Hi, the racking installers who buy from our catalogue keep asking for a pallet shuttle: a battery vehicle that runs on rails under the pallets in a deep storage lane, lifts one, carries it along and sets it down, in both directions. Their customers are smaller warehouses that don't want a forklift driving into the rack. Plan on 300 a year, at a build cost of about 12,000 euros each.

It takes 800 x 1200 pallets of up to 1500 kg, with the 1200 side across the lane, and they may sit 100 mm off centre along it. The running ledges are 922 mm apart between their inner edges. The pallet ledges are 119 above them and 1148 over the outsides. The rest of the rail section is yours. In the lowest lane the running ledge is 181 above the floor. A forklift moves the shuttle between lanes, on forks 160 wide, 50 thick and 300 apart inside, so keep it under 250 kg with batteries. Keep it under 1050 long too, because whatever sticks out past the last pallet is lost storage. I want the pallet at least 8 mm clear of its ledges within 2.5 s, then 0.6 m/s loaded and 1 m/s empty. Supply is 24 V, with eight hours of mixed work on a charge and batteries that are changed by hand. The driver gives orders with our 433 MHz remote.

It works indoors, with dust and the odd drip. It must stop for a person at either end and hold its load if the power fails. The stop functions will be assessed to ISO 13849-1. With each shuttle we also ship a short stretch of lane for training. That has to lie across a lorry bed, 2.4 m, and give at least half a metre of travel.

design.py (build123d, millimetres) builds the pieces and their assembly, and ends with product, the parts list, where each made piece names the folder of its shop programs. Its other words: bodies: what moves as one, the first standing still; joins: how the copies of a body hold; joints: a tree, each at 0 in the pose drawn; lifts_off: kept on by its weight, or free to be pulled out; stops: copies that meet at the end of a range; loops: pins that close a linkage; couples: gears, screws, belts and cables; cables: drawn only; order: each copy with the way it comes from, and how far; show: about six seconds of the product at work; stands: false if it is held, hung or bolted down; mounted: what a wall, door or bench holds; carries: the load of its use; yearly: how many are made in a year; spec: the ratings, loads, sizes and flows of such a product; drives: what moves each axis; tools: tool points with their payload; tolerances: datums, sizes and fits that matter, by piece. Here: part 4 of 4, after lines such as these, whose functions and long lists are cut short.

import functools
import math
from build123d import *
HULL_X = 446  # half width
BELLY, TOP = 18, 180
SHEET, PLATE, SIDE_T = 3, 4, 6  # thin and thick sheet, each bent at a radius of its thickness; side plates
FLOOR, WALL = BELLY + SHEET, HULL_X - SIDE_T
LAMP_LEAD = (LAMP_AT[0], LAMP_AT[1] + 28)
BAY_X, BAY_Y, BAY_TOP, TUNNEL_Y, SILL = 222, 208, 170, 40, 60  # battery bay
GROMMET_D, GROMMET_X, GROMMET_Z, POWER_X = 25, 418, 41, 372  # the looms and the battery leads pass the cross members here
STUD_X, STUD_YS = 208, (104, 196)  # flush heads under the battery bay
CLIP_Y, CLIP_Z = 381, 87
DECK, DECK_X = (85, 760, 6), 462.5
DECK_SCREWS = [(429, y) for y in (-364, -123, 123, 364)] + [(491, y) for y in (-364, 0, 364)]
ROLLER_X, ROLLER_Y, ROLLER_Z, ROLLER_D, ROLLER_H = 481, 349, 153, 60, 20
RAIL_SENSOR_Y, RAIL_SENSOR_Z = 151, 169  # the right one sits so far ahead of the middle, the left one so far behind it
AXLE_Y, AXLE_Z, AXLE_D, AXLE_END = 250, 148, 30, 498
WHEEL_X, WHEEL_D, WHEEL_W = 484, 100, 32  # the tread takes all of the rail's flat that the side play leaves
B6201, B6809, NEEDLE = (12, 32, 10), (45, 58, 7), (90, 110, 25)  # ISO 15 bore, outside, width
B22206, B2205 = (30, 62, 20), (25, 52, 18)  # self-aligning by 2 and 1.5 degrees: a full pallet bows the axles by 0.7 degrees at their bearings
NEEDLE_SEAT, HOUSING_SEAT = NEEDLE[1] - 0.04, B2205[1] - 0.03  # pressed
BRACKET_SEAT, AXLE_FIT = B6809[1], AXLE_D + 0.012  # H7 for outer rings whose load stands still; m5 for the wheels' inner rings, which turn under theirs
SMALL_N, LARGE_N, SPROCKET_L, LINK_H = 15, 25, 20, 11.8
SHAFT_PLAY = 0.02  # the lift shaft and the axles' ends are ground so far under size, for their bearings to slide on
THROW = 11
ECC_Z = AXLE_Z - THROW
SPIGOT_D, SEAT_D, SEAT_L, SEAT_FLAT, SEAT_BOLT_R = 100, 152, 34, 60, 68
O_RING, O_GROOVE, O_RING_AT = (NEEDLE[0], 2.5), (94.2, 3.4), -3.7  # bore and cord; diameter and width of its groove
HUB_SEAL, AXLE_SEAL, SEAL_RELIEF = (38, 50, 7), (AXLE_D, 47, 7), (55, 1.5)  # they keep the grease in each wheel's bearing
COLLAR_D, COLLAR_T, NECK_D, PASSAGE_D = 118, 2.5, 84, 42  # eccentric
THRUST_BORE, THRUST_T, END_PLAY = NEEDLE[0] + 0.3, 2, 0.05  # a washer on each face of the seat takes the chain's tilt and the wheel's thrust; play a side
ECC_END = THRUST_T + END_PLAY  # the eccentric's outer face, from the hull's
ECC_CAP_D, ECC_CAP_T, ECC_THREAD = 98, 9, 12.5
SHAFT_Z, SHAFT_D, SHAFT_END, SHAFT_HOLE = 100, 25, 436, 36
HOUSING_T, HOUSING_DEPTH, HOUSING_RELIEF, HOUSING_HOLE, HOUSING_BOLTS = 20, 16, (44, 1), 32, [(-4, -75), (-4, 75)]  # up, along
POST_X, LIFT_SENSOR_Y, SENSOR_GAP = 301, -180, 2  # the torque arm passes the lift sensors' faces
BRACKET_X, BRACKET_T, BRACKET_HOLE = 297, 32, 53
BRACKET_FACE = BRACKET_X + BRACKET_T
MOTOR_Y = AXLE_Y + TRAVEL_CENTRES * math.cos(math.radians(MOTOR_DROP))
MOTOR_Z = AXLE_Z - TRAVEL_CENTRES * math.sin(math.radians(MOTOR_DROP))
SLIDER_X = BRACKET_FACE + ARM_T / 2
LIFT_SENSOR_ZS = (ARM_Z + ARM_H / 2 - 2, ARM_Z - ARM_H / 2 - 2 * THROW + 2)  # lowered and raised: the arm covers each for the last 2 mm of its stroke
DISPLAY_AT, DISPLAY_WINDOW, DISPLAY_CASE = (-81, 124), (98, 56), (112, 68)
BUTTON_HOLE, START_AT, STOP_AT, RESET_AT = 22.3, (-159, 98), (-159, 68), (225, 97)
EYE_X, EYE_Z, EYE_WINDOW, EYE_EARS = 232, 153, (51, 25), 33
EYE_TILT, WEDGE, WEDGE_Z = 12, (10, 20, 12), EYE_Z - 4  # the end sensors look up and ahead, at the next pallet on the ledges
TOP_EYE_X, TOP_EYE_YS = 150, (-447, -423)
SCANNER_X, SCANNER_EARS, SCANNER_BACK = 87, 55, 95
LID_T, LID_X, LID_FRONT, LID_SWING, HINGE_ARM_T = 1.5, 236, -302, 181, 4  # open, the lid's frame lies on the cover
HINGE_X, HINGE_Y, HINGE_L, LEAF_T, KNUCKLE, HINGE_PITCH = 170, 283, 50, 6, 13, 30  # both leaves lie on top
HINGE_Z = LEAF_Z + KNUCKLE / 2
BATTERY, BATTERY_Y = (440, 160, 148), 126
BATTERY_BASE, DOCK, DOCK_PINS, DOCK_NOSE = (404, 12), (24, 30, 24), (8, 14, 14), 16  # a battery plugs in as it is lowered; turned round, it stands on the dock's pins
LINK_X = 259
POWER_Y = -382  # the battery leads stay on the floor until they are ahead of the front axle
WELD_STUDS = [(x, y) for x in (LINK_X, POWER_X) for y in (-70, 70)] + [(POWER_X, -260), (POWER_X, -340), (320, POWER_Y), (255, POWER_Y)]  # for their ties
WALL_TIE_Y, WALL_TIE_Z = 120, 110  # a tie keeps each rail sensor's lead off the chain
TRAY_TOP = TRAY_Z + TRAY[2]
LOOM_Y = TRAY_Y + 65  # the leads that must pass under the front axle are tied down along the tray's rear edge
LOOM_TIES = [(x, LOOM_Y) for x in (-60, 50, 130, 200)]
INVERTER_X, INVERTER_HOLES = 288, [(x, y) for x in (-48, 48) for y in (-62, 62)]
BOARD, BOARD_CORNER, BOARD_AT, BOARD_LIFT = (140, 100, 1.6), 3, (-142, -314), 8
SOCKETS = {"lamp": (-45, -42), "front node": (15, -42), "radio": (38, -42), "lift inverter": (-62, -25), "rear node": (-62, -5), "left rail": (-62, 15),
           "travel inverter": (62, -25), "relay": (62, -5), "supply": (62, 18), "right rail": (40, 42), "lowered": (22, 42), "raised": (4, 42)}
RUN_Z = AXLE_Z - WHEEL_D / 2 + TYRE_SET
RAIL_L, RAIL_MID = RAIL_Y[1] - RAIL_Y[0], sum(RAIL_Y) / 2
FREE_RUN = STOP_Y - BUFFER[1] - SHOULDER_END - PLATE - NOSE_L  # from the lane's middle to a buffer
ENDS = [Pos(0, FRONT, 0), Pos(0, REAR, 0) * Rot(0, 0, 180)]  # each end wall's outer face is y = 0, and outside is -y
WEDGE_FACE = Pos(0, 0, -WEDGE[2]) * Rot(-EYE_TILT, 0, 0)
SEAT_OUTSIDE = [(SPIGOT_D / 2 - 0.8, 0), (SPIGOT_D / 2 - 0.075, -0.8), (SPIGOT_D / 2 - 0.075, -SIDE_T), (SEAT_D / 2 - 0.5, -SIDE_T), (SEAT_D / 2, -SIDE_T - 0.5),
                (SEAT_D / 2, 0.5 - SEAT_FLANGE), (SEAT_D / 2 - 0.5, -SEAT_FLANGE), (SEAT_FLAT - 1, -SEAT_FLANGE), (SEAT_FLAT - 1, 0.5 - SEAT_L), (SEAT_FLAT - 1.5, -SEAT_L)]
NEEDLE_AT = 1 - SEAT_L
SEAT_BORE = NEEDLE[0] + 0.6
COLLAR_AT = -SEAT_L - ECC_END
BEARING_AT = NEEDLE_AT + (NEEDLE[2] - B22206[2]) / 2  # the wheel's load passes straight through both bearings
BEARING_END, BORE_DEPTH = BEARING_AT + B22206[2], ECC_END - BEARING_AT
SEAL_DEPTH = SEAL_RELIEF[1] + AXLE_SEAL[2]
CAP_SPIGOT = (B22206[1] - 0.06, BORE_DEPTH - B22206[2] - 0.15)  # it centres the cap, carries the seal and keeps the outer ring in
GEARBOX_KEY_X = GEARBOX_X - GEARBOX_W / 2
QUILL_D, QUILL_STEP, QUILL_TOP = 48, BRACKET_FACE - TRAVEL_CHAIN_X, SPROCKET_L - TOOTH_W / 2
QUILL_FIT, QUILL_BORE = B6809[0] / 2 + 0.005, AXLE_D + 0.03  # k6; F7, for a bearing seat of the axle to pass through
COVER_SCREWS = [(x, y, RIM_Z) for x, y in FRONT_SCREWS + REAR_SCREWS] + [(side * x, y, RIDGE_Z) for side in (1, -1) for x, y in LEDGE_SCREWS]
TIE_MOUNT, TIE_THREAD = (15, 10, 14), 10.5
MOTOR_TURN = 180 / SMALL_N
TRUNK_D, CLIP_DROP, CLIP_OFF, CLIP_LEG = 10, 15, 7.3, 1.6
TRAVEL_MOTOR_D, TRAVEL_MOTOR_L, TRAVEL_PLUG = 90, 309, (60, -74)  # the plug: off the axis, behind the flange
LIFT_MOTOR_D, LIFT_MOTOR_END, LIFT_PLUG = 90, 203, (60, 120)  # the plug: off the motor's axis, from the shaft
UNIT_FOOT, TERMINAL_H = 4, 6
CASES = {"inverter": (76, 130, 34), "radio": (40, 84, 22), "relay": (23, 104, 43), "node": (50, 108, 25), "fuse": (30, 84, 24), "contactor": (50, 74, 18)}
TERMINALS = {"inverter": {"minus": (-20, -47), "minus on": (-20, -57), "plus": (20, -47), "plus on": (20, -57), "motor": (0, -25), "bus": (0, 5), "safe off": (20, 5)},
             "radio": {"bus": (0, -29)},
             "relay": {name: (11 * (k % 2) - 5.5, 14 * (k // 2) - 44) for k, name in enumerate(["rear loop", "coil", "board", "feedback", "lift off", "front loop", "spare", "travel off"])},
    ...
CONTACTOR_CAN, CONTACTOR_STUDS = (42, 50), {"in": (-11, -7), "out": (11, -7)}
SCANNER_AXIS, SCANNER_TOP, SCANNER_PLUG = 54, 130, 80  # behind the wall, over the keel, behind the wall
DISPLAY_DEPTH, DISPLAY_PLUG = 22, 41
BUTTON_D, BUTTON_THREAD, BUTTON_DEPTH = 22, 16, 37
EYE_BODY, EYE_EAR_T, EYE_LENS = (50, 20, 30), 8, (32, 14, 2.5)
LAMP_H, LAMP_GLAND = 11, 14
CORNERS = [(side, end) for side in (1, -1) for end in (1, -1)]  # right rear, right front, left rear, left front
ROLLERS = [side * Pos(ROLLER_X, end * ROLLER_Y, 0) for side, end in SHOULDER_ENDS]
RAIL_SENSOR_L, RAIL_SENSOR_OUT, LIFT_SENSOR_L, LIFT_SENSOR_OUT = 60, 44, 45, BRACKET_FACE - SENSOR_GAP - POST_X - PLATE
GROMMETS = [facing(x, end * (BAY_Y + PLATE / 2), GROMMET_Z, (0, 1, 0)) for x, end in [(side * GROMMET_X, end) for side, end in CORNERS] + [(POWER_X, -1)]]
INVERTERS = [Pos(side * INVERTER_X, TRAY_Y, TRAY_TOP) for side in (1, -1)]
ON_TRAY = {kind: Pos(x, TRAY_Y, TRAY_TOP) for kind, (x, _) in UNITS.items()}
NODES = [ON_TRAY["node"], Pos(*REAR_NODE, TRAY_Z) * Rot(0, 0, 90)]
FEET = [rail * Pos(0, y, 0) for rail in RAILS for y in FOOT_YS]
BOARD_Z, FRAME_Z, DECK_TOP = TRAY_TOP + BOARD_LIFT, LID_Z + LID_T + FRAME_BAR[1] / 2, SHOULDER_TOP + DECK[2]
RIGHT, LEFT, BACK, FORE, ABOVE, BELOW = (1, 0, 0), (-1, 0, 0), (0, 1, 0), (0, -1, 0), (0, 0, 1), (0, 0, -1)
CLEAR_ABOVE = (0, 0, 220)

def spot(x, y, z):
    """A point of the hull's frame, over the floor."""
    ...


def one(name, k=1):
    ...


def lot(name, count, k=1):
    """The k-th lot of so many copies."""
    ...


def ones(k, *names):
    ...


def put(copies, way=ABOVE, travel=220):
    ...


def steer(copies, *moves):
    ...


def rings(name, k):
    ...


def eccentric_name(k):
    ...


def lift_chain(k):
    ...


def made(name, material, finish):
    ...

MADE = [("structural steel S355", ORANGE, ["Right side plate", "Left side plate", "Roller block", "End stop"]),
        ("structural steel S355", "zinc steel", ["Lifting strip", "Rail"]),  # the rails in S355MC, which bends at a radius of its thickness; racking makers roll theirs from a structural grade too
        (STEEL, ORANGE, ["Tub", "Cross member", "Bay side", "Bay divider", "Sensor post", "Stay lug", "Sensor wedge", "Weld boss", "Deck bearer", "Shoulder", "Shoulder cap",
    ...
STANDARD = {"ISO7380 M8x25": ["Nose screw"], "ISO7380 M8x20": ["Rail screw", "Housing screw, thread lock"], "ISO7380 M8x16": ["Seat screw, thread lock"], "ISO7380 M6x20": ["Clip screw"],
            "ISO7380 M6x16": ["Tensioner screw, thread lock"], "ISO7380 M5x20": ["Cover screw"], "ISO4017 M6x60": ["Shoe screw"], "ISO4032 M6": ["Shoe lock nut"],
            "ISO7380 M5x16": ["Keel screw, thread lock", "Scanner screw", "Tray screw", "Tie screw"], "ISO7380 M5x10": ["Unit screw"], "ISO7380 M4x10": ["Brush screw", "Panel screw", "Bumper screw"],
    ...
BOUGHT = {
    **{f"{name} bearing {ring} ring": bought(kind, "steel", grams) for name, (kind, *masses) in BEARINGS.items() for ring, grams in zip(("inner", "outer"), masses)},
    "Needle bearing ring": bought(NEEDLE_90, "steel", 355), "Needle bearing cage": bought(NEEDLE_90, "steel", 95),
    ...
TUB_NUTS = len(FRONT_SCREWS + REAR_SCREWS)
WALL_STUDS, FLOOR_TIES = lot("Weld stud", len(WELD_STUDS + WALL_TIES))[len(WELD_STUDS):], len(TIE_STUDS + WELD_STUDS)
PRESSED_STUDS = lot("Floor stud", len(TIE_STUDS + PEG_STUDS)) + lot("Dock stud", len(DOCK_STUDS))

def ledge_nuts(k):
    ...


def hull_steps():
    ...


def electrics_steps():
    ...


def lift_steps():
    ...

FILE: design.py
def travel_steps():
    # The sprocket stands on the anvil by its hub. Each bearing is pressed on by its inner ring, and the bracket slides over the outer rings between the two strokes.
    quill = [put(["Axle sprocket-1"]), put(rings("Bracket", 2), LEFT, 50), put(["Motor bracket-1"], LEFT, 50), put(rings("Bracket", 1), LEFT, 20), put(["Sprocket circlip-1"], LEFT, 20)]
    cradle = [{"group": "quill", "steps": quill}, put(["@quill"]),
              put(ones(1, "Travel gearmotor", "Travel gearmotor output"), LEFT, 70), put(lot("Motor washer", 4), RIGHT, 70), put(lot("Motor screw, thread lock", 4), RIGHT, 70), put(["Sprocket-5"], RIGHT, 30),
              put(["Set screw, thread lock-5"], (0, -math.sin(math.radians(MOTOR_TURN)), math.cos(math.radians(MOTOR_TURN))), 70),
              put(["Torque arm-1"], RIGHT, 40), put(lot("Arm screw, thread lock", 2), RIGHT, 50), put(["Arm slider-1"], FORE, 60)]
    steps = [{"group": "cradle", "steps": cradle}, steer(["@cradle"], (0, -28, 0), CLEAR_ABOVE), put(["Drive axle-1", "Idle axle-1"], RIGHT, 1000),
             steer(["Sprocket key-5"], (19.5, 0, 0), (0, 0, 70)), put(["Set screw, thread lock-6"], ABOVE, 70), {"put": ["Travel chain-1"], "in_place": "threaded"},
             steer(lot("Collar base", 2), (0, 0, -17), (0, -45, 0), CLEAR_ABOVE), put(lot("Collar cap", 2), ABOVE, 70), put(lot("Collar screw", 4), ABOVE, 70)]
    for k, (side, end) in enumerate(CORNERS, 1):
        out, wheel = (side, 0, 0), [put([one("Wheel core", k)]), {"put": [one("Tyre", k)], "in_place": "poured"}]  # the tread is cast onto its core
        steps += [put(rings("Wheel", k), out, 90), put([one("Outer thrust washer", k)], out, 70),
                  {"group": f"cap {k}", "steps": [put([one("Eccentric cap", k)]), put([one("Hub seal", k)], (-side, 0, 0), 20)]}, put([f"@cap {k}"], out, 70),
                  put(lot("Eccentric cap screw, thread lock", 3, k), out, 50), {"group": f"wheel {k}", "steps": wheel}, put([f"@wheel {k}"], out, 70), put([one("Locking bush", k)], out, 40)]
        behind = (0, 0, -end)
        tensioner = [put([one("Tensioner bracket", k)]), put(lot("Shoe lock nut", 2, k), behind, 20), put([one("Chain shoe", k)], behind, 20), put(lot("Shoe screw", 2, k), behind, 70)]
        steps += [{"group": f"tensioner {k}", "steps": tensioner}, steer([f"@tensioner {k}"], (-2 * side, 0, 0), CLEAR_ABOVE), put(lot("Tensioner screw, thread lock", 2, k), out, 70)]
    for k, side in ((1, 1), (2, -1)):
        out = (side, 0, 0)
        steps += [put([one("Rail sensor", k)], out, 80), put([one("Sensor nut", 2 * k - 1)], out, 70), steer([one("Sensor nut", 2 * k)], (-12 * side, 0, 0), (0, 0, 70))]
    return steps + [{"put": [lift_chain(k) for k in (1, 2, 3, 4)], "in_place": "threaded"}]

def shoulder_steps():
    steps = []
    for k, side in ((1, 1), (2, -1)):
        inward = (-side, 0, 0)
        shoulder = [put([one("Shoulder", k)])]
        shoulder += [put([cap], (0, end, 0), 30) for cap, end in zip(ones(k, "Shoulder cap", "Mirrored shoulder cap"), (side, -side))]
        shoulder += [steer(lot("Roller block", 2, k), (0, 0, -14), (-200 * side, 0, 0)), put(ledge_nuts(k), ABOVE, 40)]
        for corner, end in ((2 * k - 1, side), (2 * k, -side)):
            out = (0, end, 0)
            shoulder += [steer([one("Brush tab", corner)], (0, -5 * end, 0), (0, 0, -60)), steer([one("Rail brush", corner)], (0, 5 * end, 0), (0, 0, -40)), put(lot("Brush screw", 2, corner), out, 100),
                         put([one("Nose", corner)], out, 20), put([one("Nose screw", corner)], (0, -end, 0), 40),
                         {"group": f"roller {corner}", "steps": [put([one("Guide roller", corner)]), put(rings("Roller", corner), ABOVE, 30), put([one("Roller circlip", corner)], ABOVE, 20)]},
                         put([f"@roller {corner}"], inward, 200), put([one("Roller pin", corner)], ABOVE, 70), steer([one("Pin circlip", corner)], (0, 0, -6), (-200 * side, 0, 0))]
        steps += [{"group": f"shoulder {k}", "steps": shoulder}, steer([f"@shoulder {k}"], (0, 0, 12.5), (75 * side, 0, 0), (0, 0, 60)), put([one("Lifting strip", k)], ABOVE, 20),
                  put(lot("Deck bolt, thread lock", 4, k) + lot("Deck screw, thread lock", len(DECK_SCREWS), k), ABOVE, 40)]
    return steps


def cover_steps():
    steps = []
    for k in (1, 2):
        steps += [{"group": f"shelf {k}", "steps": [put([one("Hinge shelf", k)]), put([one("Hinge pad", k)], ABOVE, 20)]}, put([f"@shelf {k}"], ABOVE, 80)]
    lid = [put(["Battery lid-1"]), put(["Frame hoop-1"], ABOVE, 20), put(["Short rung-1", "Long rung-1"], ABOVE, 20), put(lot("Hinge arm", 2) + lot("Lid tongue", 2) + lot("Lid tab", 2), ABOVE, 20),
           put(lot("Lid nut", 4), BELOW, 20), *[put(ones(k, "Hinge fixed leaf", "Hinge moving leaf", "Hinge pin"), ABOVE, 30) for k in (1, 2)], put(lot("Lid screw", 4), ABOVE, 40)]
    return steps + [steer(lot("Shelf screw, thread lock", 4), (0, -30, 0), CLEAR_ABOVE), put(lot("Battery", 2)), put(["Front gasket-1", "Rear gasket-1", "Bay gasket-1", *lot("Side gasket", 2)], ABOVE, 40),
                    put(["Cover-1"], ABOVE, 60), put(lot("Cover washer", len(COVER_SCREWS)), ABOVE, 50), put(lot("Cover screw", len(COVER_SCREWS)), ABOVE, 60),
                    {"group": "lid", "steps": lid}, put(["@lid"], ABOVE, 50), put(lot("Leaf screw, thread lock", 4), ABOVE, 50)]


def copies_in(steps):
    return [name for step in steps for name in (copies_in(step["steps"]) if "group" in step else step["put"]) if name[0] != "@"]


SHUTTLE_STEPS = hull_steps() + electrics_steps() + lift_steps() + travel_steps() + shoulder_steps() + cover_steps()
LANE_STEPS = [put(lot("Rail foot", len(FEET))), put(lot("Rail gusset", len(FEET))), put(lot("End stop", 4), ABOVE, 300), put(lot("Rail", 2), ABOVE, 160),
              *[put(lot(name, len(FEET), k), way, travel) for name, ways, travel in (("Rail screw", (LEFT, RIGHT), 30), ("Rail nut", (RIGHT, LEFT), 130)) for k, way in enumerate(ways, 1)],
              *[step for k, way in enumerate((1, -1, -1, 1), 1) for step in (put(ones(k, "Buffer foot", "Buffer rubber", "Buffer face"), (0, way, 0), 40), put([one("Buffer nut", k)], (0, -way, 0), 30))]]


def on_axle(*corners):
    return [name for k in corners for name in ones(k, "Wheel core", "Tyre", "Locking bush", "Wheel bearing inner ring")]


ECCENTRICS = ["right rear eccentric", "right front eccentric", "left rear eccentric", "left front eccentric"]
BODIES = {
    "lane": copies_in(LANE_STEPS),
    "cradle": [*ones(1, "Motor bracket", "Travel gearmotor", "Travel chain", "Torque arm", "Arm slider"), *lot("Bracket bearing outer ring", 2), *lot("Motor washer", 4),
               *lot("Motor screw, thread lock", 4), *lot("Arm screw, thread lock", 2)],  # with the slider, which shifts by tenths only
    "drive axle": ["Drive axle-1", "Axle sprocket-1", "Sprocket key-5", "Set screw, thread lock-6", "Sprocket circlip-1", *lot("Bracket bearing inner ring", 2), *on_axle(1, 3)],
    "idle axle": ["Idle axle-1", *lot("Collar base", 2), *lot("Collar cap", 2), *lot("Collar screw", 4), *on_axle(2, 4)],
    "travel output": ["Travel gearmotor output-1", "Sprocket-5", "Set screw, thread lock-5"],
    **{name: [eccentric_name(k), *ones(k, "Eccentric cap", "Hub seal", "Axle seal", "Wheel bearing outer ring"), *lot("Eccentric cap screw, thread lock", 3, k)] for k, name in enumerate(ECCENTRICS, 1)},
    "lift shaft": [*ones(1, "Lift shaft", "Gearbox key", "Lift gearmotor output"), *lot("Sprocket", 4), *lot("Sprocket key", 4), *lot("Set screw, thread lock", 4), *lot("Shaft circlip", 4), *lot("Shaft bearing inner ring", 2)],
    **{f"guide roller {k}": ones(k, "Guide roller", "Roller bearing outer ring", "Roller circlip") for k in (1, 2, 3, 4)},
    "lid": [*ones(1, "Battery lid", "Frame hoop", "Short rung", "Long rung"), *lot("Hinge arm", 2), *lot("Lid tongue", 2), *lot("Lid tab", 2), *lot("Hinge moving leaf", 2), *lot("Lid screw", 4), *lot("Lid nut", 4)],
}
BODIES["hull"] = [name for name in copies_in(SHUTTLE_STEPS) if not any(name in body for body in BODIES.values())]  # with the needle cages and the thrust washers, which creep round


def joined(how, first, others):
    return [[first, other, how] for other in others]


def pairs(how, first, second, count):
    return [[one(first, k), one(second, k), how] for k in range(1, count + 1)]


SIDE_PLATES = ["Right side plate-1", "Left side plate-1"]
JOINS = [
    *joined("weld", "Tub-1", SIDE_PLATES + lot("Cross member", 2) + lot("Bay side", 2) + lot("Bay divider", 2)),
    *[[small, "Tub-1", "weld"] for small in lot("Weld boss", 14) + lot("Sensor wedge", 8) + lot("Weld stud", len(WELD_STUDS))], *[[stud, plate, "weld"] for stud, plate in zip(WALL_STUDS, SIDE_PLATES)],
    *joined("weld", "Sensor post-1", ["Tub-1", "Cross member-2"]), *joined("weld", "Stay lug-1", ["Tub-1", "Bay side-2"]),
    *[join for member in lot("Cross member", 2) for join in joined("weld", member, SIDE_PLATES + lot("Bay side", 2))],
    *[join for divider in lot("Bay divider", 2) for join in joined("weld", divider, lot("Bay side", 2))],
    *[join for k in (1, 2) for join in joined("weld", SIDE_PLATES[k - 1], ones(k, "Deck bearer"))
      + joined("weld", one("Shoulder", k), ones(k, "Shoulder cap", "Mirrored shoulder cap") + lot("Roller block", 2, k) + lot("Brush tab", 2, k))
      + joined("crimp", one("Shoulder", k), ledge_nuts(k)) + joined("press", one("Hinge arm", k), lot("Lid nut", 2, k))],
    *joined("press", "Tub-1", lot("Panel nut", 8) + PRESSED_STUDS), *joined("crimp", "Tub-1", lot("Rivet nut", TUB_NUTS)),
    *pairs("weld", "Hinge shelf", "Hinge pad", 2), *pairs("weld", "Rail foot", "Rail gusset", len(FEET)),
    *[[one("Rail foot", foot), one("End stop", k), "weld"] for k, foot in enumerate((1, 3, 4, 6), 1)],
    *[[one(f"{side} bumper", k), core, "overmould"] for k in (1, 2) for side, core in zip(("Left", "Right"), lot("Bumper core", 2, k))],
    *joined("weld", "Battery lid-1", ["Frame hoop-1", *lot("Hinge arm", 2), *lot("Lid tongue", 2), *lot("Lid tab", 2)]), *joined("weld", "Frame hoop-1", ["Short rung-1", "Long rung-1"]),
    *joined("glue", "Tub-1", [*lot("Grip strip", 6), "Number tag-1", *lot("Left wing panel", 2), *lot("Right wing panel", 2), "Front gasket-1", "Rear gasket-1"]),
    ["Keel-1", "Number plate-1", "glue"], *pairs("glue", "Centre panel", "Display", 2), *pairs("glue", "Shoulder", "Side gasket", 2), *joined("rests", "Tub-1", lot("Battery", 2)),
    *joined("glue", "Bay gasket-1", lot("Cross member", 2) + lot("Bay side", 2) + lot("Hinge shelf", 2)),
    # each needle ring is also shut in, between its seat's shoulder and a thrust washer; each wheel bearing's outer ring between the eccentric's shoulder and its cap
    *pairs("press", "Eccentric seat", "Needle bearing ring", 4), *pairs("press", "Eccentric cap", "Hub seal", 4),
    *[join for k in (1, 2, 3, 4) for join in joined("press", eccentric_name(k), ones(k, "Axle seal"))
      + joined("press", "Drive axle-1" if k % 2 else "Idle axle-1", ones(k, "Wheel bearing inner ring"))
      + joined("press", one("Locking bush", k), [one("Wheel core", k), "Drive axle-1" if k % 2 else "Idle axle-1"])],  # it slides in, and its own screws draw it tight
    *pairs("overmould", "Tyre", "Wheel core", 4),
    *joined("press", "Axle sprocket-1", lot("Bracket bearing inner ring", 2)),
    *joined("clamp", "Idle axle-1", lot("Collar base", 2) + lot("Collar cap", 2)), ["Gearbox stay-1", "Stay bush-1", "press"], *[[plate, ring, "press"] for plate, ring in zip(SIDE_PLATES, lot("Centring ring", 2))],
    # glue on a shaft is a retaining compound of medium strength; a puller breaks it
    *pairs("press", "Shaft housing", "Shaft bearing outer ring", 2), *joined("glue", "Lift shaft-1", lot("Shaft bearing inner ring", 2)),
    *pairs("press", "Guide roller", "Roller bearing outer ring", 4), *pairs("press", "Roller block", "Roller pin", 4), *pairs("press", "Roller pin", "Roller bearing inner ring", 4),
    *pairs("snap", "Guide roller", "Roller circlip", 4), *pairs("snap", "Roller pin", "Pin circlip", 4), ["Axle sprocket-1", "Sprocket circlip-1", "snap"],
    *joined("snap", "Lift shaft-1", lot("Shaft circlip", 4)),
    *[[one("Grommet", k), one("Cross member", 1 if place.position.Y > 0 else 2), "snap"] for k, place in enumerate(GROMMETS, 1)],
]


def hinge(name, on, point, axis=RIGHT, moves=None, **more):
    return {"name": name, "type": "hinge", "on": on, "moves": moves or name, "at": spot(*point), "axis": axis, **more}


BEARING_X = HULL_X + BEARING_AT + B22206[2] / 2
TRAVEL = [RAIL_MID - FREE_RUN, RAIL_MID + FREE_RUN]
STEP_UP = LARGE_N / SMALL_N


def cable(d, colour, *points, on_cradle=0):
    """A cable along a line of corners, each rounded at three diameters; the last corners may ride on the cradle."""
    corners = [Vector(p) for p in points]
    ways = [(b - a).normalized() for a, b in zip(corners, corners[1:])]
    through = []
    for k, (corner, before, after) in enumerate(zip(corners, ways[:1] + ways, ways + ways[-1:])):
        body, back = "cradle" if k >= len(corners) - on_cradle else "hull", 3.1 * d * math.tan(math.radians(before.get_angle(after)) / 2)
        for point, way in ((corner - before * back, before), (corner + after * back, after))[:2 if back > 0.5 else 1]:
            through.append([body, spot(*point), [round(c, 3) for c in way]])
    return {"d": d, "finish": f"{colour} rubber", "through": through}


def terminal(kind, name, place=None):
    x, y, z = (*CONTACTOR_STUDS[name], CONTACTOR_CAN[1]) if kind == "contactor" and name in CONTACTOR_STUDS else (*TERMINALS[kind][name], CASES[kind][2])
    return tuple(((place or ON_TRAY[kind]) * Pos(x, y, z + TERMINAL_H)).position)


def socket(name, pole=0):
    return BOARD_AT[0] + SOCKETS[name][0], BOARD_AT[1] + SOCKETS[name][1] + pole, BOARD_Z + BOARD[2]


def rise(point, z):
    """From an upright plug to the height z."""
    return point, (point[0], point[1], z)


def fall(z, point):
    return rise(point, z)[::-1]


def trunk(side, dx=0, dz=0):
    """Along a side wall from front to rear: through a clip, under the eccentrics and through both grommets, then through the other clip."""
    clip = (WALL - CLIP_OFF, CLIP_Z - CLIP_DROP)
    half = [(clip[0], CLIP_Y + 39, clip[1]), (clip[0], CLIP_Y - 26, clip[1]), (GROMMET_X, AXLE_Y + 50, GROMMET_Z)]
    return [(side * x + dx, way * y, z + dz) for way, corners in ((-1, half), (1, half[::-1])) for x, y, z in corners]


def end_cables(end, node, *detour):
    """From the things on one end wall to its sensor node; the corners are given as across, behind the wall, up."""
    def lead(port, *corners, straight=False, drop=0):
        points = [tuple((end * Pos(*corner)).position) for corner in corners]
        return cable(4, "grey", *points, *[(x, y, points[-1][2]) for x, y in detour if not straight], *fall(points[-1][2] - drop, terminal("node", port, node)))

    tabs, plug = BUTTON_DEPTH - SHEET - 2, DISPLAY_AT[0] + DISPLAY_PLUG
    eye, clear = [(SHEET - p.Z, WEDGE_Z + p.Y) for p in [(WEDGE_FACE * Pos(0, 0, -EYE_BODY[2] - more)).position for more in (0, 16)]]
    over = (clear[0], clear[1] + 29)  # clear of the travel motor
    return [lead("start", (START_AT[0] + 5.5, tabs, START_AT[1]), (34, tabs, START_AT[1]), (34, 122, START_AT[1])),
            lead("stop", (STOP_AT[0] + 5.5, tabs, STOP_AT[1]), (29, tabs, STOP_AT[1]), (29, 70, STOP_AT[1]), (29, 122, 104)),
            lead("reset", (RESET_AT[0], tabs + 2, RESET_AT[1]), (RESET_AT[0], 50, RESET_AT[1]), (RESET_AT[0], 50, 147), straight=True),
            lead("display", (plug, DISPLAY_DEPTH, DISPLAY_AT[1]), (plug, 36, DISPLAY_AT[1]), (31, 36, DISPLAY_AT[1]), (31, 122, DISPLAY_AT[1])),
            lead("scanner", (SCANNER_X, SCANNER_PLUG, SCANNER_TOP + TERMINAL_H), (SCANNER_X, SCANNER_PLUG, 152), (SCANNER_X, 110, 152), straight=True),
            lead("left eye", (-EYE_X, *eye), (-EYE_X, *clear), (-EYE_X, *over), (31, *over), (31, 85, 150), (31, 122, 150)),
            lead("right eye", (EYE_X, *eye), (EYE_X, *clear), straight=True, drop=40)]


LEAD_Z, LOOM_Z = FLOOR + TIE_MOUNT[2] + 3, TRAY_TOP + TIE_MOUNT[2] + 2


def battery_pole(end, pole, x):
    """Out of a dock's nose, as far as x in the right side bay."""
    y = end * BATTERY_Y - pole * DOCK_PINS[2] / 2
    return (STUD_X + DOCK[0] / 2 + DOCK_NOSE, y, LEAD_Z), (x, y, LEAD_Z)


def battery_lead(end, pole, last, z, plug):
    """From a dock over its ties, through the grommet and round the tray on the floor, then up to z at x = last and down onto a plug."""
    x, y = POWER_X - 3 * pole, POWER_Y + 3 * pole
    return *battery_pole(end, pole, x), (x, -BAY_Y, GROMMET_Z), (x, y, LEAD_Z), (last, y, LEAD_Z), (last, y, z), *fall(z, plug)


def loom(name, k, x):
    """The k-th lead from the board's rear sockets: over the ties on the tray, and across the cross member at x."""
    y, z, start = LOOM_Y + 4 * (k - 1), SILL + 12, socket(name)
    return *rise(start, z), (start[0], y, LOOM_Z), (LOOM_TIES[-1][0] + 6, y, LOOM_Z), (x, y, z)


def rail_sensor_lead(side):
    """From the floor up the wall over its tie, and round the tensioner into the sensor."""
    back, x = HULL_X + RAIL_SENSOR_OUT - RAIL_SENSOR_L, WALL - TIE_MOUNT[2] - 2
    corners = [(x, WALL_TIE_Y, 55), (x, WALL_TIE_Y, WALL_TIE_Z + 15), (back - 13, WALL_TIE_Y, RAIL_SENSOR_Z), (back - 13, RAIL_SENSOR_Y, RAIL_SENSOR_Z), (back, RAIL_SENSOR_Y, RAIL_SENSOR_Z)]
    return [(side * x, -side * y, z) for x, y, z in corners]


def lift_sensor_lead(name, k, z):
    back, x = BRACKET_FACE - SENSOR_GAP - LIFT_SENSOR_L, 242 - 5 * k
    return cable(4, "grey", *loom(name, k, x), (x, LIFT_SENSOR_Y, SILL + 12), (x, LIFT_SENSOR_Y, z), (back, LIFT_SENSOR_Y, z))


TRAVEL_INVERTER, LIFT_INVERTER = [{name: terminal("inverter", name, place) for name in TERMINALS["inverter"]} for place in INVERTERS]
TRAVEL_SOCKET, LIFT_SOCKET = (BRACKET_X + TRAVEL_PLUG[1], MOTOR_Y + TRAVEL_PLUG[0], MOTOR_Z), (GEARBOX_KEY_X - LIFT_PLUG[0], -LIFT_PLUG[1], SHAFT_Z)

# Supply rails. 24 V power: two batteries in series (24 V, 50 Ah), each with its own 80 A fuse > docks > 50 A fuse > main contactor > both inverters, in 10 mm2, 40 A peak.
# 24 V control: 4 A fuse > control board, 1.9 A (2.2 A on flat batteries), and back to the inverters' minus; the board makes 5 V and 3.3 V (0.2 A) and feeds all that follows through its sockets.
# 24 V standby: from ahead of the board's power switch, through a 0.2 A resettable fuse, to the radio alone; asleep it listens on 2 mA.
# On and off: either start button, or the radio on a call from the remote, turns the board's power switch on by a fifth core. The controller holds it, and lets go after a stop button
# has stayed in for 5 s, after 30 idle minutes, or under 21 V; from 22.5 V down it sets its pallet down, returns to the lane's mouth and takes no more orders.
# Travel and lift motor, each with brake and encoder: its own inverter, one hybrid cable (3 x 4 mm2, brake pair, encoder pairs), 35 A peak.
# Inverters and both sensor nodes: 24 V and CAN from the board; each inverter precharges from it before the contactor closes. Radio: standby supply, CAN and the wake core.
# Rail sensors, lift sensors: board inputs; either rail sensor alone slows and stops the shuttle at each end, and the travel encoder checks both. Warning lamp: board output.
# Display, buttons, scanner, distance and pallet sensors of each end: its sensor node.
# Stop button and scanner open the node's safety loop, which runs to the safety relay. This opens both channels of each inverter's safe torque off, which also
# lets the spring brakes close, and it drops the contactor; it won't reset unless the contactor's mirror contact has closed. There is no fan.
CABLES = [
    cable(6, "red", *battery_lead(-1, 1, 165, 92, terminal("fuse", "in"))),
    cable(6, "black", *battery_pole(-1, -1, LINK_X), *battery_pole(1, 1, LINK_X)[::-1]),
    cable(6, "black", *battery_lead(1, -1, 210, 104, TRAVEL_INVERTER["minus"])),
    cable(6, "red", *rise(terminal("fuse", "out"), 118), *fall(118, terminal("contactor", "in"))),
    cable(6, "red", *rise(terminal("contactor", "out"), 126), *fall(126, TRAVEL_INVERTER["plus"])),
    cable(6, "red", *rise(TRAVEL_INVERTER["plus on"], 141), *fall(141, LIFT_INVERTER["plus on"])),
    cable(6, "black", *rise(TRAVEL_INVERTER["minus on"], 134), (220, -362, 134), (-255, -362, 134), *fall(134, LIFT_INVERTER["minus on"])),
    cable(TRUNK_D, "orange", *rise(TRAVEL_INVERTER["motor"], 114), (INVERTER_X, -CLIP_Y - 39, 114), *trunk(1), (345, CLIP_Y + 39, 45), (275, *TRAVEL_SOCKET[1:]), TRAVEL_SOCKET, on_cradle=2),
    cable(TRUNK_D, "orange", *rise(LIFT_INVERTER["motor"], 114), (-358, LIFT_INVERTER["motor"][1], 114), (-352, -260, 70), (LIFT_SOCKET[0], -180, SHAFT_Z), LIFT_SOCKET),
    cable(4, "red", *rise(terminal("fuse", "board"), 112), (-20, -314, 112), *fall(112, socket("supply", -2))),
    cable(4, "black", *rise(LIFT_INVERTER["minus"], 108), *fall(108, socket("supply", 2))),
    cable(4, "black", *rise(terminal("relay", "coil"), 116), *fall(116, terminal("contactor", "coil"))),
    cable(4, "yellow", *rise(terminal("relay", "feedback"), 108), (52, -332, 108), (155, -332, 108), *fall(108, terminal("contactor", "mirror"))),
    cable(4, "yellow", *rise(terminal("relay", "travel off"), 104), (130, -290, 104), (215, -290, 104), *fall(96, TRAVEL_INVERTER["safe off"])),
    cable(4, "yellow", *rise(terminal("relay", "lift off"), 104), *fall(96, LIFT_INVERTER["safe off"])),
    cable(4, "yellow", *rise(terminal("node", "loop"), 110), *fall(110, terminal("relay", "front loop"))),
    cable(5, "yellow", *rise(terminal("relay", "rear loop"), 120), (-220, -372, 120), (-385, -CLIP_Y - 39, 100), *trunk(-1, dz=2.5), (-380, CLIP_Y + 39, 95), *fall(95, terminal("node", "loop", NODES[1]))),
    cable(5, "violet", *rise(socket("rear node"), 88), (-250, -385, 88), (-385, -CLIP_Y - 39, 80), *trunk(-1, dz=-2.5), (-380, CLIP_Y + 39, 88), *fall(88, terminal("node", "bus", NODES[1]))),
    *[cable(4, "violet", *rise(socket(name), z), *fall(z, plug)) for name, z, plug in (
        ("front node", 100, terminal("node", "bus")), ("radio", 86, terminal("radio", "bus")), ("relay", 107, terminal("relay", "board")), ("lift inverter", 96, LIFT_INVERTER["bus"]))],
    cable(4, "violet", *rise(socket("travel inverter"), 96), (-10, -355, 96), (215, -355, 96), *fall(96, TRAVEL_INVERTER["bus"])),
    cable(4, "grey", *rise(socket("lamp"), 76), *fall(76, (*LAMP_LEAD, SHEET + LAMP_H + LAMP_GLAND))),
    cable(4, "grey", *loom("right rail", 0, 246), (246, -WALL_TIE_Y - 25, SILL + 12), (290, -WALL_TIE_Y, 55), *rail_sensor_lead(1)),
    cable(4, "grey", *rise(socket("left rail"), SILL + 12), (-238, -BAY_Y - 30, SILL + 12), (-238, -BAY_Y + 18, SILL + 12), (-238, -164, LEAD_Z), (-400, -164, LEAD_Z), (-400, WALL_TIE_Y - 30, LEAD_Z),
          *rail_sensor_lead(-1)),
    lift_sensor_lead("lowered", 2, LIFT_SENSOR_ZS[0]), lift_sensor_lead("raised", 1, LIFT_SENSOR_ZS[1]),
    *end_cables(ENDS[0], NODES[0]), *end_cables(ENDS[1], NODES[1], (-160, 310)),
    *[cable(4, "grey", *rise((TOP_EYE_X, y, TOP - SHEET - EYE_BODY[2]), z), (TOP_EYE_X, -355, z), *fall(z, terminal("node", port)))
      for y, z, port in zip(TOP_EYE_YS, (121, 126), ("first pallet eye", "second pallet eye"))],
]


def seat(d, z, band, x=0, ra=0.8):
    return {"at": [x, d / 2, z], "size": band, "ra": ra}


def land(r, z, band, ra=0.8):
    """A flat face, so far from the axis, and its place from the datum."""
    return {"at": [0, r, z], "place": band, "ra": ra}


OUTER_LAND, INNER_LAND = (SEAT_BORE + ECC_CAP_D) / 4, (NEEDLE[1] + COLLAR_D) / 4
DATUMS = {"Eccentric seat": [[0, OUTER_LAND, 0]], "Front eccentric": [[-40, 0, ECC_END]], "Rear eccentric": [[-40, 0, ECC_END]], "Eccentric cap": [[0, OUTER_LAND, 0]],
          "Inner thrust washer": [[0, INNER_LAND, 0]], "Outer thrust washer": [[0, OUTER_LAND, 0]]}

TOLERANCES = {  # to ISO 286; seat, washers and eccentric leave 0.02 to 0.18 of end play
    "Eccentric seat": [seat(NEEDLE_SEAT, NEEDLE_AT + NEEDLE[2] / 2, "JS7"), seat(2 * SEAT_OUTSIDE[1][0], -SIDE_T / 2, "js8", ra=1.6), seat(O_GROOVE[0], O_RING_AT, "H9", ra=1.6),
                       seat(SEAT_BORE, NEEDLE_AT + NEEDLE[2] + 1, "H9", ra=1.6), land(INNER_LAND, -SEAT_L, 0.02)],
    **dict.fromkeys(("Front eccentric", "Rear eccentric"), [seat(NEEDLE[0], NEEDLE_AT + NEEDLE[2] / 2, "h6"), seat(B22206[1], -BORE_DEPTH / 2, "H7", THROW),
                                                            seat(AXLE_SEAL[1], BEARING_AT - SEAL_DEPTH + 2, "H8", THROW, 1.6), land(INNER_LAND, COLLAR_AT, 0.02)]),
    "Inner thrust washer": [land(INNER_LAND, THRUST_T, 0.02)],
    "Outer thrust washer": [land(OUTER_LAND, THRUST_T, 0.02)],
    "Eccentric cap": [seat(CAP_SPIGOT[0], -CAP_SPIGOT[1] / 2, "h8", THROW, 1.6), seat(HUB_SEAL[1], SEAL_DEPTH - CAP_SPIGOT[1] - 2, "H8", THROW, 1.6)],
    **{f"{name} side plate": [{"at": [side * (HULL_X - 2), end * AXLE_Y, ECC_Z - SPIGOT_D / 2], "size": "H9"} for end in (-1, 1)] for name, side in (("Right", 1), ("Left", -1))},
    "Shaft housing": [seat(HOUSING_SEAT, HOUSING_DEPTH / 2 - HOUSING_T, "JS7")],
    "Motor bracket": [seat(BRACKET_SEAT, z, "H7") for z in (B6809[2] / 2, BRACKET_T - B6809[2] / 2)],
    "Axle sprocket": [seat(2 * QUILL_FIT, QUILL_STEP - BRACKET_T / 2, "js6"), seat(QUILL_BORE, QUILL_STEP, "JS7")],
    "Guide roller": [seat(B6201[1], 0, [-0.025, 0])],
    "Lift shaft": [seat(SHAFT_D - SHAFT_PLAY, 0, "h6")],
    **dict.fromkeys(("Drive axle", "Idle axle"), [seat(AXLE_FIT, 0, "js5"), *[seat(AXLE_D - SHAFT_PLAY, side * WHEEL_X, "h6") for side in (1, -1)]]),
}

product = {
    "name": "Two-way pallet shuttle, 1500 kg",
    "yearly": 300,
    "pieces": {**{name: piece for material, finish, names in MADE for title in names for name, piece in made(title, material, finish).items()},
               **{name: {"bought": size} for size, names in STANDARD.items() for name in names}, **BOUGHT},
    "bodies": BODIES,
    "joins": JOINS,
    "joints": [
        {"name": "travel", "type": "slide", "on": "lane", "moves": "cradle", "at": spot(0, 0, RUN_Z), "axis": BACK, "range": TRAVEL, "lifts_off": True},
        hinge("drive axle", "cradle", (BRACKET_X + BRACKET_T / 2, AXLE_Y, AXLE_Z)),
        hinge("idle axle", "cradle", (SLIDER_X, -AXLE_Y, AXLE_Z)),
        hinge("travel output", "cradle", (BRACKET_X, MOTOR_Y, MOTOR_Z)),
        hinge("lift", "cradle", (BEARING_X, AXLE_Y, AXLE_Z), moves=ECCENTRICS[0], range=[0, 180]),
        hinge("level", ECCENTRICS[0], (BEARING_X, AXLE_Y, ECC_Z), moves="hull"),
        *[hinge(name, "hull", (side * BEARING_X, end * AXLE_Y, ECC_Z)) for name, (side, end) in list(zip(ECCENTRICS, CORNERS))[1:]],
        hinge("lift shaft", "hull", (0, 0, SHAFT_Z)),
        *[hinge(f"guide roller {k}", "hull", (place.position.X, place.position.Y, ROLLER_Z), ABOVE) for k, place in enumerate(ROLLERS, 1)],
        # the hinges' 5 N m bear the lid between 15 and 165 degrees; from there it sinks gently to its stops
        hinge("lid", "hull", (0, HINGE_Y, HINGE_Z), LEFT, range=[0, LID_SWING], holds_by=ones(1, "Hinge fixed leaf", "Hinge moving leaf")),
    ],
    "stops": [{"joint": "lid", "at": 0, "between": ["Battery lid-1", "Cover-1"]}, {"joint": "lid", "at": LID_SWING, "between": ["Frame hoop-1", "Cover-1"]},
              {"joint": "travel", "at": TRAVEL[0], "between": ["Nose-2", "Buffer face-1"]}, {"joint": "travel", "at": TRAVEL[1], "between": ["Nose-1", "Buffer face-2"]}],
    "loops": [{"between": [ECCENTRICS[1], "idle axle"], "at": spot(BEARING_X, -AXLE_Y, AXLE_Z), "axis": RIGHT}],
    "couples": [
        {"follows": "drive axle", "drive": "travel", "between": ["Tyre-3", "Rail-2"], "friction": True},
        {"follows": "idle axle", "drive": "travel", "between": ["Tyre-2", "Rail-1"], "friction": True},
        {"follows": "travel output", "drive": "drive axle", "between": ["Sprocket-5", "Axle sprocket-1"], "belt": "Travel chain-1", "ratio": 1},
        {"follows": "lift shaft", "drive": "lift", "between": ["Sprocket-1", eccentric_name(1)], "belt": lift_chain(1), "ratio": STEP_UP},
        *[{"follows": ECCENTRICS[k - 1], "drive": "lift shaft", "between": [eccentric_name(k), one("Sprocket", k)], "belt": lift_chain(k), "ratio": 1 / STEP_UP} for k in (2, 3, 4)],
    ],
    "drives": [{"joint": "travel", "by": ones(1, "Travel gearmotor", "Travel gearmotor output"), "rated": 310, "peak": 800, "speed": 1100, "brake": True},
               # 230 W: full torque up to 60 degrees a second, and less from there to full speed, so a full pallet is up in 1.6 s
               {"joint": "lift", "by": ones(1, "Lift gearmotor", "Lift gearmotor output"), "rated": 188, "peak": 300, "speed": 160, "brake": True}],
    "tools": [{"on": one("Lifting strip", k), "at": spot(side * DECK_X, 0, DECK_TOP), "payload_kg": 750} for k, side in ((1, 1), (2, -1))],
    "carries": [{"on": [strip], "newtons": 14715 / 2} for strip in lot("Lifting strip", 2)],  # a pallet of 1500 kg lies on both
    "cables": CABLES,
    "tolerances": {name: {"general": "ISO 2768-mK", **({"datums": DATUMS[name]} if name in DATUMS else {}), "features": features} for name, features in TOLERANCES.items()},
    "stands": False,
    "mounted": lot("Rail foot", len(FEET)),  # on floor anchors; in a rack, brackets on the beams take their place
    "order": [*LANE_STEPS, {"group": "shuttle", "steps": SHUTTLE_STEPS}, put(["@shuttle"])],
    "show": [{"move": {"lift": 180}, "seconds": 1.5}, {"move": {"travel": 600}, "seconds": 1.7}, {"move": {"lift": 0}, "seconds": 1.5}, {"move": {"travel": 0}, "seconds": 1.3}],
    "spec": {"grams": 222000 + 53000, "volts": 24, "run_hours": 8},  # the shuttle with two gel batteries, and the stretch of lane
}
